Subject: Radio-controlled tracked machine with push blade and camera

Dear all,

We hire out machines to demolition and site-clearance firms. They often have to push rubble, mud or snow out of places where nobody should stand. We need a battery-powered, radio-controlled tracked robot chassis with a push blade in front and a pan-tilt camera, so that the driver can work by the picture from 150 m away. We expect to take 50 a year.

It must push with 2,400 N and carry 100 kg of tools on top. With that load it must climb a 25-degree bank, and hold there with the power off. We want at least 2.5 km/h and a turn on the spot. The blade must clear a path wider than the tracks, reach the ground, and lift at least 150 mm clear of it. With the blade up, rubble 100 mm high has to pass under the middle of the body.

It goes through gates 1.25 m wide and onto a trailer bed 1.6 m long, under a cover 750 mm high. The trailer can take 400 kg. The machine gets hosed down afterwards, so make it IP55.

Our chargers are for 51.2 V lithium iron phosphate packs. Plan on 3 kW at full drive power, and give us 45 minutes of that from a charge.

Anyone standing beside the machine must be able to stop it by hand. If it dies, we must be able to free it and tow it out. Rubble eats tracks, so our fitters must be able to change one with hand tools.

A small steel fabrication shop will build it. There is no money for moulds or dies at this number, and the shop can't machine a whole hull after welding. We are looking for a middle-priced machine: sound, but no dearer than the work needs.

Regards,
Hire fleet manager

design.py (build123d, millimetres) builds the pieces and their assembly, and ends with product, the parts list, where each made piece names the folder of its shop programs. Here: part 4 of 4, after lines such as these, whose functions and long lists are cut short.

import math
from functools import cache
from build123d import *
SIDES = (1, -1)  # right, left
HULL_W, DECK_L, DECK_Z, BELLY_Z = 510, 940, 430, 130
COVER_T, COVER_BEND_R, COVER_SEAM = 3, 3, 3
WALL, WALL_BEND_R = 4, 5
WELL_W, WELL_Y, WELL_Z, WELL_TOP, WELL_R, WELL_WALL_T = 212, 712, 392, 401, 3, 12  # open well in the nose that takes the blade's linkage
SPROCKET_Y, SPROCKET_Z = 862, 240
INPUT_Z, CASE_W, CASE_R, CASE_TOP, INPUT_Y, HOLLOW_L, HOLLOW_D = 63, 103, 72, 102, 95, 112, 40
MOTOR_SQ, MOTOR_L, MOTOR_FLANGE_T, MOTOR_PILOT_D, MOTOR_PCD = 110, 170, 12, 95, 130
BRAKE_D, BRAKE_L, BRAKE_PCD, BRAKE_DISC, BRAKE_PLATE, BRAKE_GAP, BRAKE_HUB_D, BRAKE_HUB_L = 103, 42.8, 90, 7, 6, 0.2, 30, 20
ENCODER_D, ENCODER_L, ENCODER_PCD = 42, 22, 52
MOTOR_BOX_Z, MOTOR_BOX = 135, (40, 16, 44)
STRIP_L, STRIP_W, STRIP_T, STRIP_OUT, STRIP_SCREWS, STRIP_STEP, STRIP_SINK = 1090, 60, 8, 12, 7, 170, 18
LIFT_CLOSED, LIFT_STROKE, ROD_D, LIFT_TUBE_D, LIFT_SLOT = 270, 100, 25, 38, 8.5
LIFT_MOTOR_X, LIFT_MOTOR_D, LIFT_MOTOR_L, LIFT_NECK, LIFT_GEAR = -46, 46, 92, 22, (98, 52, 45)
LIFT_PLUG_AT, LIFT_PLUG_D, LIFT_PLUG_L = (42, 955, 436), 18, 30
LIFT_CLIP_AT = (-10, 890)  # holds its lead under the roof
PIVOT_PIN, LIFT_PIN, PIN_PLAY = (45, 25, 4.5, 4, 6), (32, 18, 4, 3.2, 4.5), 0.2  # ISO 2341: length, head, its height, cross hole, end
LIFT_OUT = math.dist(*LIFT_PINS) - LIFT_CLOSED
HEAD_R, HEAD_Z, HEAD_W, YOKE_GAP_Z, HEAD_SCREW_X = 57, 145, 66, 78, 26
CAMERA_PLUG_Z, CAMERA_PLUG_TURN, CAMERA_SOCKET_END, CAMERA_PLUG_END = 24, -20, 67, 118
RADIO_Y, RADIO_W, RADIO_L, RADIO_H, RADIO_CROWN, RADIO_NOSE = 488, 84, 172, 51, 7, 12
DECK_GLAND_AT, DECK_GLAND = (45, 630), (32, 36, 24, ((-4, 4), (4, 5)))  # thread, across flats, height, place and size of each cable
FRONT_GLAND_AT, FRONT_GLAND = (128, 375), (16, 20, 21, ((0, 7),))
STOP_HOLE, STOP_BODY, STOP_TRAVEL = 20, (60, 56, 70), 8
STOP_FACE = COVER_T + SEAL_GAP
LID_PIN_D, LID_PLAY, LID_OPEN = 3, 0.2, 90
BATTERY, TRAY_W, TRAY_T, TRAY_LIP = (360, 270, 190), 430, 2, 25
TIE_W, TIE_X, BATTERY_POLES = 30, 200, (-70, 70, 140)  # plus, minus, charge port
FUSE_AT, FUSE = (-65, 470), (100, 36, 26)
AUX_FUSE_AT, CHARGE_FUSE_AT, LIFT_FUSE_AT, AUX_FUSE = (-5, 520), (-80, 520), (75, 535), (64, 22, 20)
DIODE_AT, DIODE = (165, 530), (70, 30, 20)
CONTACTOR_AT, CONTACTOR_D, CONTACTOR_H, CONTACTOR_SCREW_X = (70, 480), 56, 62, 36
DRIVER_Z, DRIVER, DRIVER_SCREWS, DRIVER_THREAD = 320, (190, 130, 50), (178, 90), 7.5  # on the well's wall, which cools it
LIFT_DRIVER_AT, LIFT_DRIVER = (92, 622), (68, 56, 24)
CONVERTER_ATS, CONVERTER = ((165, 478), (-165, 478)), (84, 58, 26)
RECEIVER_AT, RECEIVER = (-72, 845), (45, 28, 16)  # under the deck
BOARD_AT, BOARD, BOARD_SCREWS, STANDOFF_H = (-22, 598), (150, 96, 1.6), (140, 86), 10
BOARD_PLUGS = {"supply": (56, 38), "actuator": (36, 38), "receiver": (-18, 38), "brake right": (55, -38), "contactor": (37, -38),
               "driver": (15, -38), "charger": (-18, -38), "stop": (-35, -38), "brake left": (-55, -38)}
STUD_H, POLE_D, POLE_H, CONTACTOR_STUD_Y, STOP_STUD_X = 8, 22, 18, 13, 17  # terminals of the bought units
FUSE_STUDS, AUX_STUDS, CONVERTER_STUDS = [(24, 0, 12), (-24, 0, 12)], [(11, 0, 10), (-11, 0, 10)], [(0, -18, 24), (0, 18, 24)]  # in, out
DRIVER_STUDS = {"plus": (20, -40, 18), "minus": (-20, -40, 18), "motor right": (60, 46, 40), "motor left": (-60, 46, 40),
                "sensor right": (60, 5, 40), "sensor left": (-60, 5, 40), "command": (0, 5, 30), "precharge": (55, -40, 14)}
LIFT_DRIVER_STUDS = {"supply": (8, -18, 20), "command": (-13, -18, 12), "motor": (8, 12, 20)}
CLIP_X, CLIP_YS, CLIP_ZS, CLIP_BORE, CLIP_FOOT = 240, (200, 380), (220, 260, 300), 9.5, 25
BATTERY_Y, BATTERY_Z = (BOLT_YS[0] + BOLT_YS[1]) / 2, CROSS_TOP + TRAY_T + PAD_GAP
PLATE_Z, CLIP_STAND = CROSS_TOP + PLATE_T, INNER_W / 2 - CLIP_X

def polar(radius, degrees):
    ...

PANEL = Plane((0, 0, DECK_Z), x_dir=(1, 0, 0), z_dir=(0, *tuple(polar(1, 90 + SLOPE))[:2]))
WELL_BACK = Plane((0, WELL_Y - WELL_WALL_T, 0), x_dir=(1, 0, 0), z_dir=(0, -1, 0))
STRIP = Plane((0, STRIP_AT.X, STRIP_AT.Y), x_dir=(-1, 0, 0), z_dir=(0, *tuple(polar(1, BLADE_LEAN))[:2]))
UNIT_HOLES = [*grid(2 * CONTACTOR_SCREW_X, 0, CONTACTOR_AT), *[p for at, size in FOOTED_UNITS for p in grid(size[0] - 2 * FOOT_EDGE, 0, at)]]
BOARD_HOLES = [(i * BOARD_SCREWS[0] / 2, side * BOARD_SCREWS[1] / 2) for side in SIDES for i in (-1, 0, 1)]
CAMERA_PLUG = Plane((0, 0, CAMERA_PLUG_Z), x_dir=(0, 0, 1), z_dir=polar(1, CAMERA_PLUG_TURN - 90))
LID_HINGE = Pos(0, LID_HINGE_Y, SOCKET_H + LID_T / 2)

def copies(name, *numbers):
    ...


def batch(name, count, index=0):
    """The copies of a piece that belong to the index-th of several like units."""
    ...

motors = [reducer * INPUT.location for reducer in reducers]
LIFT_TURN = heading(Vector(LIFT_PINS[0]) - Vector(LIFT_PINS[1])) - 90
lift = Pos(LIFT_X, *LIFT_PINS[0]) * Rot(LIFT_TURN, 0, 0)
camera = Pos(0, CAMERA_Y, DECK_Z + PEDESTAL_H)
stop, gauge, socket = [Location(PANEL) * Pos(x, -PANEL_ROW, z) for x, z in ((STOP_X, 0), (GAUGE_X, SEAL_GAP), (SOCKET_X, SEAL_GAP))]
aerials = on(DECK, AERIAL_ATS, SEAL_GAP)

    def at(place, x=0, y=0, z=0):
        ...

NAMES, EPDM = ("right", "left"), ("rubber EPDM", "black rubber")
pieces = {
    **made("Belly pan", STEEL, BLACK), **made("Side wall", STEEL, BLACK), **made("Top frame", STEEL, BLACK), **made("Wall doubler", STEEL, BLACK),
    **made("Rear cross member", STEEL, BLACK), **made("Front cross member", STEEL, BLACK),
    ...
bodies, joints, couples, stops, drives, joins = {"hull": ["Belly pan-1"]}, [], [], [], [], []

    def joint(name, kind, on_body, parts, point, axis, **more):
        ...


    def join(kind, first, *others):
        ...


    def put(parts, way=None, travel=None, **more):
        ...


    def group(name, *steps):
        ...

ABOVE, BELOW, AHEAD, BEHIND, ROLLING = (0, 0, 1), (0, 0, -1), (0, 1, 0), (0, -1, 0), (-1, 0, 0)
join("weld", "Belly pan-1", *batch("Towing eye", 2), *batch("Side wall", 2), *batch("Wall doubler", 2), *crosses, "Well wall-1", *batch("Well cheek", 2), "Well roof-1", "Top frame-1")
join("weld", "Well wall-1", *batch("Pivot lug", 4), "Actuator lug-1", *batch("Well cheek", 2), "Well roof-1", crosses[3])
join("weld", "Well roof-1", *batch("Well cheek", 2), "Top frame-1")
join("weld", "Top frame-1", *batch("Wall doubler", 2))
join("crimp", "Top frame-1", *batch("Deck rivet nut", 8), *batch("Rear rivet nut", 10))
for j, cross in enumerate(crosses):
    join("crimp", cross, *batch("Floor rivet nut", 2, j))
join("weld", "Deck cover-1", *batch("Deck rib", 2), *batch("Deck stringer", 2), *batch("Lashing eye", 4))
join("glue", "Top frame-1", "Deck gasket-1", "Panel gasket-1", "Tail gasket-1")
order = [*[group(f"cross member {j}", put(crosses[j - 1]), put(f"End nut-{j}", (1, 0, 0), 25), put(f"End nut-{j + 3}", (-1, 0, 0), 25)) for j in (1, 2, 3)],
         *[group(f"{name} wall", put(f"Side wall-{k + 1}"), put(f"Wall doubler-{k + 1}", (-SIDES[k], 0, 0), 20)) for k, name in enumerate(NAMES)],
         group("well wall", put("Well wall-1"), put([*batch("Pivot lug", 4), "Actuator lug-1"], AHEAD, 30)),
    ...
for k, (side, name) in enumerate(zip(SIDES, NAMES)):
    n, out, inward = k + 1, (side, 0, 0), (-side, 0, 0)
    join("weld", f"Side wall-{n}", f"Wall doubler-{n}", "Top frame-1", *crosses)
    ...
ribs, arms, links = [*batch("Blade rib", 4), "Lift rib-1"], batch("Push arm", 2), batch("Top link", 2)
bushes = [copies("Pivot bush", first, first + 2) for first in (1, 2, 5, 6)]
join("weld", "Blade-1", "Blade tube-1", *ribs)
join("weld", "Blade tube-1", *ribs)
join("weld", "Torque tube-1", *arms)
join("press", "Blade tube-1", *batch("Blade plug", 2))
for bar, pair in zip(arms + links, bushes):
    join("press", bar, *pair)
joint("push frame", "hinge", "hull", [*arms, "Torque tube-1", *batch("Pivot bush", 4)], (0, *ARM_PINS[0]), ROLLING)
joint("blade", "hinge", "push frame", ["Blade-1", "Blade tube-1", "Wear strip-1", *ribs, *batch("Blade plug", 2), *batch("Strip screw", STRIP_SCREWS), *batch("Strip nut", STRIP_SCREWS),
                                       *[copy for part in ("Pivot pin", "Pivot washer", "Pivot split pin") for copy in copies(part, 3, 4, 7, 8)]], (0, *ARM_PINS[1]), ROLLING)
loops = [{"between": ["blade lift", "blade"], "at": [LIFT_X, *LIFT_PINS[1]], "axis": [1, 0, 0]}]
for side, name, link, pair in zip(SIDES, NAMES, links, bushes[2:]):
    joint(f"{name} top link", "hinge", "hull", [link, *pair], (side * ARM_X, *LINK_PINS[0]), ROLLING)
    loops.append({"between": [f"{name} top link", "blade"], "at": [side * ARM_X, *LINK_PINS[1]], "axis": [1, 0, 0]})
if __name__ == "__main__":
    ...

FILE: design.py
    joint("actuator", "hinge", "hull", ["Actuator housing-1", "Actuator pin-1", "Actuator washer-1", "Actuator split pin-1"], at(lift), ROLLING)
    joint("blade lift", "slide", "actuator", ["Actuator rod-1", "Actuator pin-2", "Actuator washer-2", "Actuator split pin-2"], at(lift), (0, *tuple(polar(1, LIFT_TURN - 90))[:2]),
          range=[-LIFT_OUT, LIFT_STROKE - LIFT_OUT])
    drives.append({"joint": "blade lift", "by": ["Actuator housing-1", "Actuator rod-1"], "rated": 6000, "peak": 6000, "speed": 5,
                   "brake": True})  # its screw locks itself

    # Camera and fittings on the slope
    joint("camera pan", "hinge", "hull", ["Camera yoke-1"], at(camera), ABOVE)
    joint("camera tilt", "hinge", "camera pan", ["Camera head-1", "Camera window-1"], at(camera, z=HEAD_Z), (1, 0, 0), range=[-45, 90])
    joint("socket cap", "hinge", "hull", ["Socket cap-1"], at(socket * LID_HINGE), ROLLING, range=[0, LID_OPEN], holds_by=["Socket cap-1", "Charge socket-1"])

    joint("stop", "slide", "hull", ["Stop knob-1"], at(stop), -PANEL.z_dir, range=[0, STOP_TRAVEL], holds_by=["Stop knob-1", "Stop switch-1"])
    drives += [{"joint": "camera pan", "by": ["Camera base-1", "Camera yoke-1"], "rated": 0.6, "peak": 0.8, "speed": 60},
               {"joint": "camera tilt", "by": ["Camera yoke-1", "Camera head-1"], "rated": 0.4, "peak": 0.5, "speed": 40}]
    join("snap", "Rear cover-1", "Charge gauge-1")
    join("glue", "Deck cover-1", "Receiver-1")  # on double-sided foam tape
    join("glue", "Bridge pad-1", "Deck cover-1", "Video bridge-1")
    join("glue", "Well roof-1", "Actuator plug-1", "Cable clip-11")
    join("glue", "Battery tray-1", *batch("Battery pad", 2))
    join("glue", "Side wall-1", *batch("Cable clip", 4))
    join("glue", "Side wall-2", *copies("Cable clip", *range(5, 11)))

    units = ["Main fuse-1", "Auxiliary fuse-1", "Charge fuse-1", "Actuator fuse-1", "Charge diode-1", "Contactor-1", "Actuator driver-1", "Converter 24 V-1", "Converter 12 V-1"]

    def pinned(*numbers):
        """Each pin goes in from the middle of the robot, through its washer, which is held to the far lug; the first two come up ahead of the towing eye."""
        return [step for n in numbers for side in [SIDES[(n - 1) % 2]] for step in (
            put(f"Pivot washer-{n}", BELOW, 200), put(f"Pivot pin-{n}", **({"path": [[-side * (PIVOT_PIN[0] + 1), 0, 0], [0, 65, 0], [0, 0, -200]]} if n < 3 else {"way": (-side, 0, 0), "travel": PIVOT_PIN[0] + 1})), put(f"Pivot split pin-{n}", AHEAD, 25))]

    order += [
        put("Front gland seal-1", AHEAD, 20), put("Front gland-1", AHEAD, 20), put("Front gland nut-1", path=[[0, -60, 0], [0, 0, 150]]),
        put(batch("Cable clip", 4), path=[[-40, 0, 0], [0, 0, 250]]), put(copies("Cable clip", *range(5, 11)), path=[[40, 0, 0], [0, 0, 250]]),
        put("Cable clip-11", BELOW, 300),
        group("electrics", put("Electrical plate-1"), put(units, ABOVE, 20), put(batch("Unit screw", len(UNIT_HOLES)), ABOVE, 80), put(batch("Standoff", len(BOARD_HOLES)), ABOVE, 20),
              put("Control board-1", ABOVE, 60), put(batch("Board screw", len(BOARD_HOLES)), ABOVE, 60)),
        put("@electrics", path=[[0, 0, 5], [0, -260, 0], [0, 0, 300]]), put(batch("Tray screw", 4, 1), ABOVE, 300),
        put("Motor driver-1", path=[[0, -20, 0], [0, 0, 200]]), put(copies("Unit screw", *range(len(UNIT_HOLES) + 1, len(UNIT_HOLES) + 5)), BEHIND, 70),
        put("Battery tray-1", ABOVE, 300), put(batch("Battery pad", 2), ABOVE, 300), put("Battery-1", ABOVE, 300),
        put(batch("Battery strap", 2), ABOVE, 300), put(batch("Tray screw", 4), ABOVE, 300),
        put(batch("Track", 2), in_place="wound"),  # endless: levered over sprocket and idler with the slide run in, then tensioned
        group("blade", put("Blade-1"), put("Blade tube-1", -STRIP.z_dir, 40), put(ribs, -STRIP.z_dir, 60),
              put("Blade plug-1", (-1, 0, 0), 20), put("Blade plug-2", (1, 0, 0), 20),
              put("Wear strip-1", STRIP.z_dir, 20), put(batch("Strip screw", STRIP_SCREWS), STRIP.z_dir, 30), put(batch("Strip nut", STRIP_SCREWS), -STRIP.z_dir, 20)),
        group("push frame", put("Torque tube-1"), put(arms[0], (1, 0, 0), 20), put(arms[1], (-1, 0, 0), 20), put(bushes[0], (1, 0, 0), 20), put(bushes[1], (-1, 0, 0), 20)),
        *[group(f"{name} top link", put(link), put(pair, (1, 0, 0), 20)) for name, link, pair in zip(NAMES, links, bushes[2:])],
        put(["@push frame", "@right top link", "@left top link"], AHEAD, 250), *pinned(5, 6, 1, 2),
        put(["Actuator housing-1", "Actuator rod-1"], AHEAD, 300), put("Actuator pin-1", path=[[55, 0, 0], [0, 300, 0]]),
        put("Actuator washer-1", path=[[-50, 0, 0], [0, 0, -300]]), put("Actuator plug-1", AHEAD, 20),
        put("@blade", AHEAD, 80), *pinned(7, 8, 3, 4), put("Actuator pin-2", (-1, 0, 0), 40), put("Actuator washer-2", path=[[12, 0, 0], [0, -60, 0], [0, 0, -200]]),
        put(batch("Actuator split pin", 2), (0, *tuple(polar(1, LIFT_TURN))[:2]), 20),
        put("Deck gasket-1", ABOVE, 20), put("Panel gasket-1", PANEL.z_dir, 20), put("Tail gasket-1", BEHIND, 20),
        group("rear cover", put("Rear cover-1"), put(["Stop switch-1", "Stop seal-1"], -PANEL.z_dir, 30), put(batch("Stop screw", 2), PANEL.z_dir, 20), put("Stop knob-1", PANEL.z_dir, 50),
              put(["Charge gauge-1", "Gauge display-1", "Gauge seal-1"], PANEL.z_dir, 30), put(["Charge socket-1", "Socket cap-1", "Socket seal-1"], PANEL.z_dir, 50),
              put(batch("Socket screw", 4), PANEL.z_dir, 30), put(batch("Socket nut", 4), -PANEL.z_dir, 20)),
        put("@rear cover", path=[[0, -10, 8], [0, -80, 100]]), put(batch("Rear screw", 5), PANEL.z_dir, 40), put(batch("Rear screw", 5, 1), BEHIND, 40),
        group("deck", put("Deck cover-1"), put(batch("Deck stringer", 2) + batch("Deck rib", 2), BELOW, 30), put(batch("Lashing eye", 4), ABOVE, 20), put("Camera pedestal-1", ABOVE, 20),
              put(["Camera base-1", "Camera yoke-1", "Camera head-1", "Camera window-1"], ABOVE, 20),
              put(batch("Camera washer", 4), BELOW, 20), put(batch("Camera screw", 4), BELOW, 40),
              put("Camera plug-1", CAMERA_PLUG.z_dir, 20), put("Deck gland seal-1", ABOVE, 20), put("Deck gland-1", ABOVE, 30), put("Deck gland nut-1", BELOW, 20),
              put(batch("Aerial seal", 2), ABOVE, 20), put(batch("Aerial", 2), ABOVE, 20), put([*batch("Aerial nut", 2), "Receiver-1"], BELOW, 20)),
        put("@deck", ABOVE, 40), put(batch("Deck screw", 6), ABOVE, 40), put("Bridge pad-1", ABOVE, 20), put("Video bridge-1", ABOVE, 30), put("Radio strap-1", in_place="threaded"),
        put(batch("Strap washer", 2), ABOVE, 20), put(copies("Deck screw", 7, 8), ABOVE, 40)]

    def lead(diameter, colour, *corners, last="hull"):
        """A cable in straight runs through corners, with a bend of four diameters at each."""
        corners = [Vector(p) for p in corners]
        ways = [(b - a).normalized() for a, b in zip(corners, corners[1:])]
        through = [["hull", list(corners[0]), list(ways[0])]]
        for point, before, after in zip(corners[1:], ways, ways[1:]):
            reach = 4 * diameter * math.tan(math.radians(before.get_angle(after)) / 2)
            through += [["hull", list(point - before * reach), list(before)], ["hull", list(point + after * reach), list(after)]]
        return {"d": diameter, "finish": f"{colour} rubber", "through": [*through, [last, list(corners[-1]), list(ways[-1])]]}

    def rising(unit_at, height, stud, top, shift=0):
        """From a terminal on the electrical plate straight up to a height."""
        x, y = unit_at[0] + stud[0] + shift, unit_at[1] + stud[1]
        return [(x, y, PLATE_Z + height), (x, y, top)]

    def from_unit(unit_at, size, stud, top, shift=0):
        return rising(unit_at, size[2] + STUD_H, stud, top, shift)

    def from_driver(name, reach, shift=0):
        x, z, face = DRIVER_STUDS[name][0] + shift, DRIVER_Z + DRIVER_STUDS[name][1], WELL_BACK.origin.Y - DRIVER[2] - STUD_H
        return [(x, face, z), (x, face - reach, z)]

    def from_fuse(unit_at, stud, top, shift=0):
        return from_unit(unit_at, AUX_FUSE, AUX_STUDS[stud], top, shift)

    def from_lift_driver(name, top, shift=0):
        return from_unit(LIFT_DRIVER_AT, LIFT_DRIVER, LIFT_DRIVER_STUDS[name], top, shift)

    def from_board(name, top):
        return rising(BOARD_AT, STANDOFF_H + BOARD[2], BOARD_PLUGS[name], top)

    def from_contactor(side, top):
        return rising(CONTACTOR_AT, CONTACTOR_H + STUD_H, (0, side * CONTACTOR_STUD_Y), top)

    def beside_contactor(side):
        """A thin lead from the side of one of its studs."""
        return [(CONTACTOR_AT[0] + side * x, CONTACTOR_AT[1] + side * CONTACTOR_STUD_Y, CONTACTOR_STUD_Z) for x in (8, 45)]

    def from_converter(which, stud, top, shift=0):
        return from_unit(CONVERTER_ATS[which], CONVERTER, CONVERTER_STUDS[stud], top, shift)

    def from_pole(pole, way, length):
        return [(BATTERY_POLES[pole], BATTERY_Y + way * y, POLE_Z) for y in (POLE_D / 2, length)]

    def from_panel(place, depth, length, x=0):
        return [at(place, x, 0, -depth), at(place, x, 0, -depth - length)]

    def up_gland(way):
        """A service loop under the deck, then out through one way of its gland."""
        x, y = DECK_GLAND_AT[0] + DECK_GLAND[3][way][0], DECK_GLAND_AT[1]
        loop = [(x - 50, y - 40, DECK_Z - 90 + 8 * way), (x, y - LOOP, DECK_Z - 90 + 8 * way), (x, y - LOOP, DECK_Z - 38)]
        return [*loop, (x, y, DECK_Z - 38), (x, y, DECK_Z + 50)]

    def along_wall(side, level, first, last):
        """Through the clips of one level, from one y to another."""
        return [(side * CLIP_X, y, CLIP_ZS[level]) for y in (first, last)]

    LOOP = 130  # service loop: the rear cover lifts off far enough to reach its terminals
    POLE_Z, STOP_BACK, MOTOR_Z = BATTERY_Z + BATTERY[2] + 12, STOP_FACE + STOP_BODY[2], SPROCKET_Z + INPUT_Z
    CONTACTOR_STUD_Z, RECEIVER_Z = PLATE_Z + CONTACTOR_H + STUD_H / 2, DECK_Z - COVER_T - RECEIVER[2]
    LANE_X = WELL_W / 2 + WALL + 10  # between well and motor
    RADIO_PORT_Y, RADIO_PORT_Z = RADIO_Y + RADIO_L / 2, DECK_Z + 27
    camera_port = camera * CAMERA_PLUG.location

    # Rail      source                                 rating                    loads
    # 51.2 V    battery, 100 A fuse, stop switch       100 A, 16 mm2             contactor; 15 A auxiliary fuse for converters, gauge and precharge
    # Drives    contactor                              100 A, 16 mm2             motor driver; 7.5 A fuse for the actuator's driver
    # 24 V      converter                              10 A                      control board
    # Coils     24 V through the stop's NC contact     5 A                       brakes (2 x 1 A), contactor coil (0.2 A)
    # 12 V      converter                              5 A                       camera (1.3 A), video bridge (0.5 A)
    # 5 V       control board's step-down module       1 A                       controller, RS485 transceiver, receiver
    # Motors: the driver's two channels, 50 A each, by 3 x 6 mm2; Hall sensors, thermistors and encoders: its sensor inputs, fed with its own 5 V.
    # Brakes, contactor: a MOSFET each on the control board. Actuator: a driver of its own, which starts it softly and stops it at 5 A.
    # Camera: its own drivers, commanded over the bridge.
    # The stop switch breaks the battery line, and its NC contact the coils' rail: the contactor drops and the brakes close, whatever the controller does.
    # The charger's plus reaches the pack through a diode, which keeps the socket dead, and a 30 A fuse; its minus goes to the pack's charge port.
    # A lead with several cores is drawn as one cable, and its plugs and eyelets are left out
    cables = [
        lead(9, "red", *from_pole(0, 1, 60), *from_unit(FUSE_AT, FUSE, FUSE_STUDS[0], POLE_Z)[::-1]),
        lead(9, "red", *from_unit(FUSE_AT, FUSE, FUSE_STUDS[1], CLIP_ZS[1]), *along_wall(-1, 1, FUSE_AT[1], 90), *from_panel(stop, STOP_BACK + STUD_H, LOOP, -STOP_STUD_X)[::-1]),
        lead(9, "red", *from_panel(stop, STOP_BACK + STUD_H, LOOP, STOP_STUD_X), (-165, 95, CLIP_ZS[2]), *along_wall(-1, 2, 125, 450), (0, 450, CLIP_ZS[2]),
             *from_contactor(-1, CLIP_ZS[2])[::-1]),
        lead(9, "red", *from_contactor(1, 295), *from_driver("plus", 100)[::-1]),
        lead(9, "black", *from_pole(1, 1, 160), *from_driver("minus", 90)[::-1]),
        lead(5, "black", *from_panel(socket, 36, LOOP + 20, -10), *from_pole(2, -1, 170)[::-1]),
        lead(5, "red", *from_panel(socket, 36, LOOP), *along_wall(1, 1, 110, 490), *from_unit(DIODE_AT, DIODE, AUX_STUDS[0], CLIP_ZS[1])[::-1]),
        lead(5, "red", *from_unit(DIODE_AT, DIODE, AUX_STUDS[1], 256), (110, 548, 256), (-20, 548, 256), *from_fuse(CHARGE_FUSE_AT, 0, 256)[::-1]),
        lead(5, "red", *from_fuse(CHARGE_FUSE_AT, 1, 248), *rising(FUSE_AT, FUSE[2] + STUD_H, (FUSE_STUDS[1][0], 6), 248)[::-1]),
        lead(4, "grey", *from_panel(socket, 36, LOOP + 40, 12), *along_wall(1, 0, 110, 432), (0, 432, 224), *from_board("charger", 224)[::-1]),
        lead(2.5, "red", *rising(AUX_FUSE_AT, AUX_FUSE[2] + STUD_H, (AUX_STUDS[1][0], 4), 268), (45, 530, 268), *from_driver("precharge", 70)[::-1]),
        lead(4, "red", *beside_contactor(-1), *from_fuse(AUX_FUSE_AT, 0, CONTACTOR_STUD_Z)[::-1]),
        lead(4, "red", *beside_contactor(1), *from_fuse(LIFT_FUSE_AT, 0, CONTACTOR_STUD_Z)[::-1]),
        lead(4, "red", *from_fuse(LIFT_FUSE_AT, 1, 232), *from_lift_driver("supply", 232, -5)[::-1]),
        lead(4, "black", *from_driver("minus", 28, 7), (20, 610, 265), *from_lift_driver("supply", 265, 5)[::-1]),
        lead(4, "red", *from_fuse(AUX_FUSE_AT, 1, 234, 2), *from_converter(1, 0, 234, 8)[::-1]),
        lead(4, "black", *from_driver("minus", 50, -7), *from_converter(1, 0, 280, -8)[::-1]),
        lead(6, "black", *from_converter(1, 0, 244), (-120, 436, 244), (120, 436, 244), *from_converter(0, 0, 244)[::-1]),
        lead(2.5, "red", *from_panel(gauge, 20, LOOP, -8), (-110, 120, POLE_Z), (-110, 510, POLE_Z), *from_fuse(AUX_FUSE_AT, 1, 310, -3)[::-1]),
        lead(2.5, "black", *from_panel(gauge, 20, LOOP, 8), *from_pole(1, -1, 165)[::-1]),
        lead(6, "black", *from_converter(0, 1, 243), *from_board("supply", 243)[::-1]),
        lead(4, "grey", *from_board("contactor", 215), (20, CONTACTOR_AT[1], 215), (CONTACTOR_AT[0] - CONTACTOR_D / 2, CONTACTOR_AT[1], 215)),
        lead(4, "grey", *from_board("driver", DRIVER_Z + DRIVER_STUDS["command"][1]), from_driver("command", 0, -7)[0]),
        lead(4, "grey", *from_board("actuator", 232), *from_lift_driver("command", 232)[::-1]),
        lead(5, "grey", *from_board("stop", 226), (-90, 538, 226), *along_wall(-1, 0, 538, 110), *from_panel(stop, STOP_BACK, LOOP + 40)[::-1]),
        lead(4.5, "grey", *from_board("receiver", 235), *[(-LANE_X, y, z) for y, z in ((685, 235), (685, 330), (650, 380), (RECEIVER_AT[1], 380))],
             *[(x, RECEIVER_AT[1], RECEIVER_Z + RECEIVER[2] / 2) for x in (-LANE_X, RECEIVER_AT[0] - RECEIVER[0] / 2)]),
        lead(7, "black", *from_lift_driver("motor", 245), (LANE_X, 688, 245), (LANE_X, 688, FRONT_GLAND_AT[1]),
             *[(FRONT_GLAND_AT[0], y, FRONT_GLAND_AT[1]) for y in (800, DECK_L + 52)], (FRONT_GLAND_AT[0], DECK_L + 52, LIFT_PLUG_AT[2]),
             *[Vector(LIFT_PLUG_AT) + (x, 0, 0) for x in (50, LIFT_PLUG_L / 2)]),
        lead(5, "black", *[Vector(LIFT_PLUG_AT) - (x, 0, 0) for x in (LIFT_PLUG_L / 2, 45)], *[(LIFT_CLIP_AT[0], y, WELL_Z - CLIP_STAND) for y in (LIFT_PLUG_AT[1], 830)],
             *[at(lift, LIFT_MOTOR_X, LIFT_GEAR[1] / 2 + rise, -LIFT_NECK - LIFT_GEAR[2] + 10) for rise in (25, 0)], last="actuator"),
        lead(4, "black", *from_converter(1, 1, 335, -6), *up_gland(0),
             (26, RADIO_PORT_Y + 30, DECK_Z + 50), (20, RADIO_PORT_Y + 12, RADIO_PORT_Z), (20, RADIO_PORT_Y, RADIO_PORT_Z)),
        lead(5, "black", *from_converter(1, 1, 348, 6), *up_gland(1), at(camera_port, 0, -35, 60), at(camera_port, 0, -11, 60)),
        lead(6, "black", at(camera_port, z=CAMERA_PLUG_END), at(camera_port, z=CAMERA_PLUG_END + 30), (-15, RADIO_PORT_Y + 25, RADIO_PORT_Z), (-15, RADIO_PORT_Y, RADIO_PORT_Z))]
    for side, name, motor, aerial in zip(SIDES, NAMES, motors, aerials):
        box_y = (MOTOR_SQ + MOTOR_BOX[1]) / 2
        cables += [
            lead(12, "orange", *from_driver(f"motor {name}", 92), *[at(motor, 0, box_y, MOTOR_BOX_Z + MOTOR_BOX[2] / 2 + z) for z in (60, 0)]),
            lead(5, "grey", *from_driver(f"sensor {name}", 35, side * 10), (side * 115, 607, 335),
                 *[at(motor, -side * x, box_y, MOTOR_BOX_Z) for x in (55, MOTOR_BOX[0] / 2)]),
            lead(5, "grey", *from_driver(f"sensor {name}", 102, -side * 10), *[at(motor, -side * x, 0, MOTOR_L + BRAKE_L + ENCODER_L - 8) for x in (60, ENCODER_D / 2)]),
            lead(4, "grey", *from_board(f"brake {name}", MOTOR_Z), at(motor, -side * BRAKE_D / 2, 0, MOTOR_L + BRAKE_L - 15)),
            lead(2, "black", *[(RECEIVER_AT[0] + side * 15, RECEIVER_AT[1] + 8, RECEIVER_Z - z) for z in (0, 9)], at(aerial, z=-29), at(aerial, z=-11))]

    product = {
        "name": "Tracked robot chassis with push blade and pan-tilt camera",
        "yearly": 50,
        "pieces": pieces, "bodies": bodies, "joins": joins, "joints": joints, "stops": stops, "couples": couples, "drives": drives, "cables": cables, "order": order,
        "loops": loops,
        # The track's tension keeps each screw's head on its washer
        "followers": [{"joint": f"{name} idler slide", "between": [f"Tension screw-{k + 1}", f"Tensioner washer-{k + 5}"], "toward": 1} for k, name in enumerate(NAMES)],
        "rolls": {"along": list(AHEAD), "wheels": [[f"{name} sprocket", f"Sprocket-{k + 1}"] for k, name in enumerate(NAMES)]},
        "tools": [{"on": "Deck cover-1", "at": [0, DECK_L / 4, DECK_Z], "payload_kg": 100}],
        "carries": [{"on": ["Deck cover-1"], "newtons": 1000}],
        "show": [{"move": {"camera pan": 90, "camera tilt": 30}, "seconds": 1.5},
                 {"move": {"camera pan": 0, "camera tilt": -20, "blade lift": 44}, "seconds": 1.5},
                 {"move": {"roll": 1200}, "seconds": 2.5},
                 {"move": {"blade lift": -LIFT_OUT, "camera pan": -90, "camera tilt": 10}, "seconds": 1.5}],
        "spec": {"grams": 300000, "size": [1130, 1370, 648], "volts": 51.2, "watts": 3000, "ip": 55,
                 "loads": [{"on": "Wear strip-1", "newtons": 2400, "way": list(BEHIND), "at": at(Location(STRIP), z=STRIP_T)}]}}
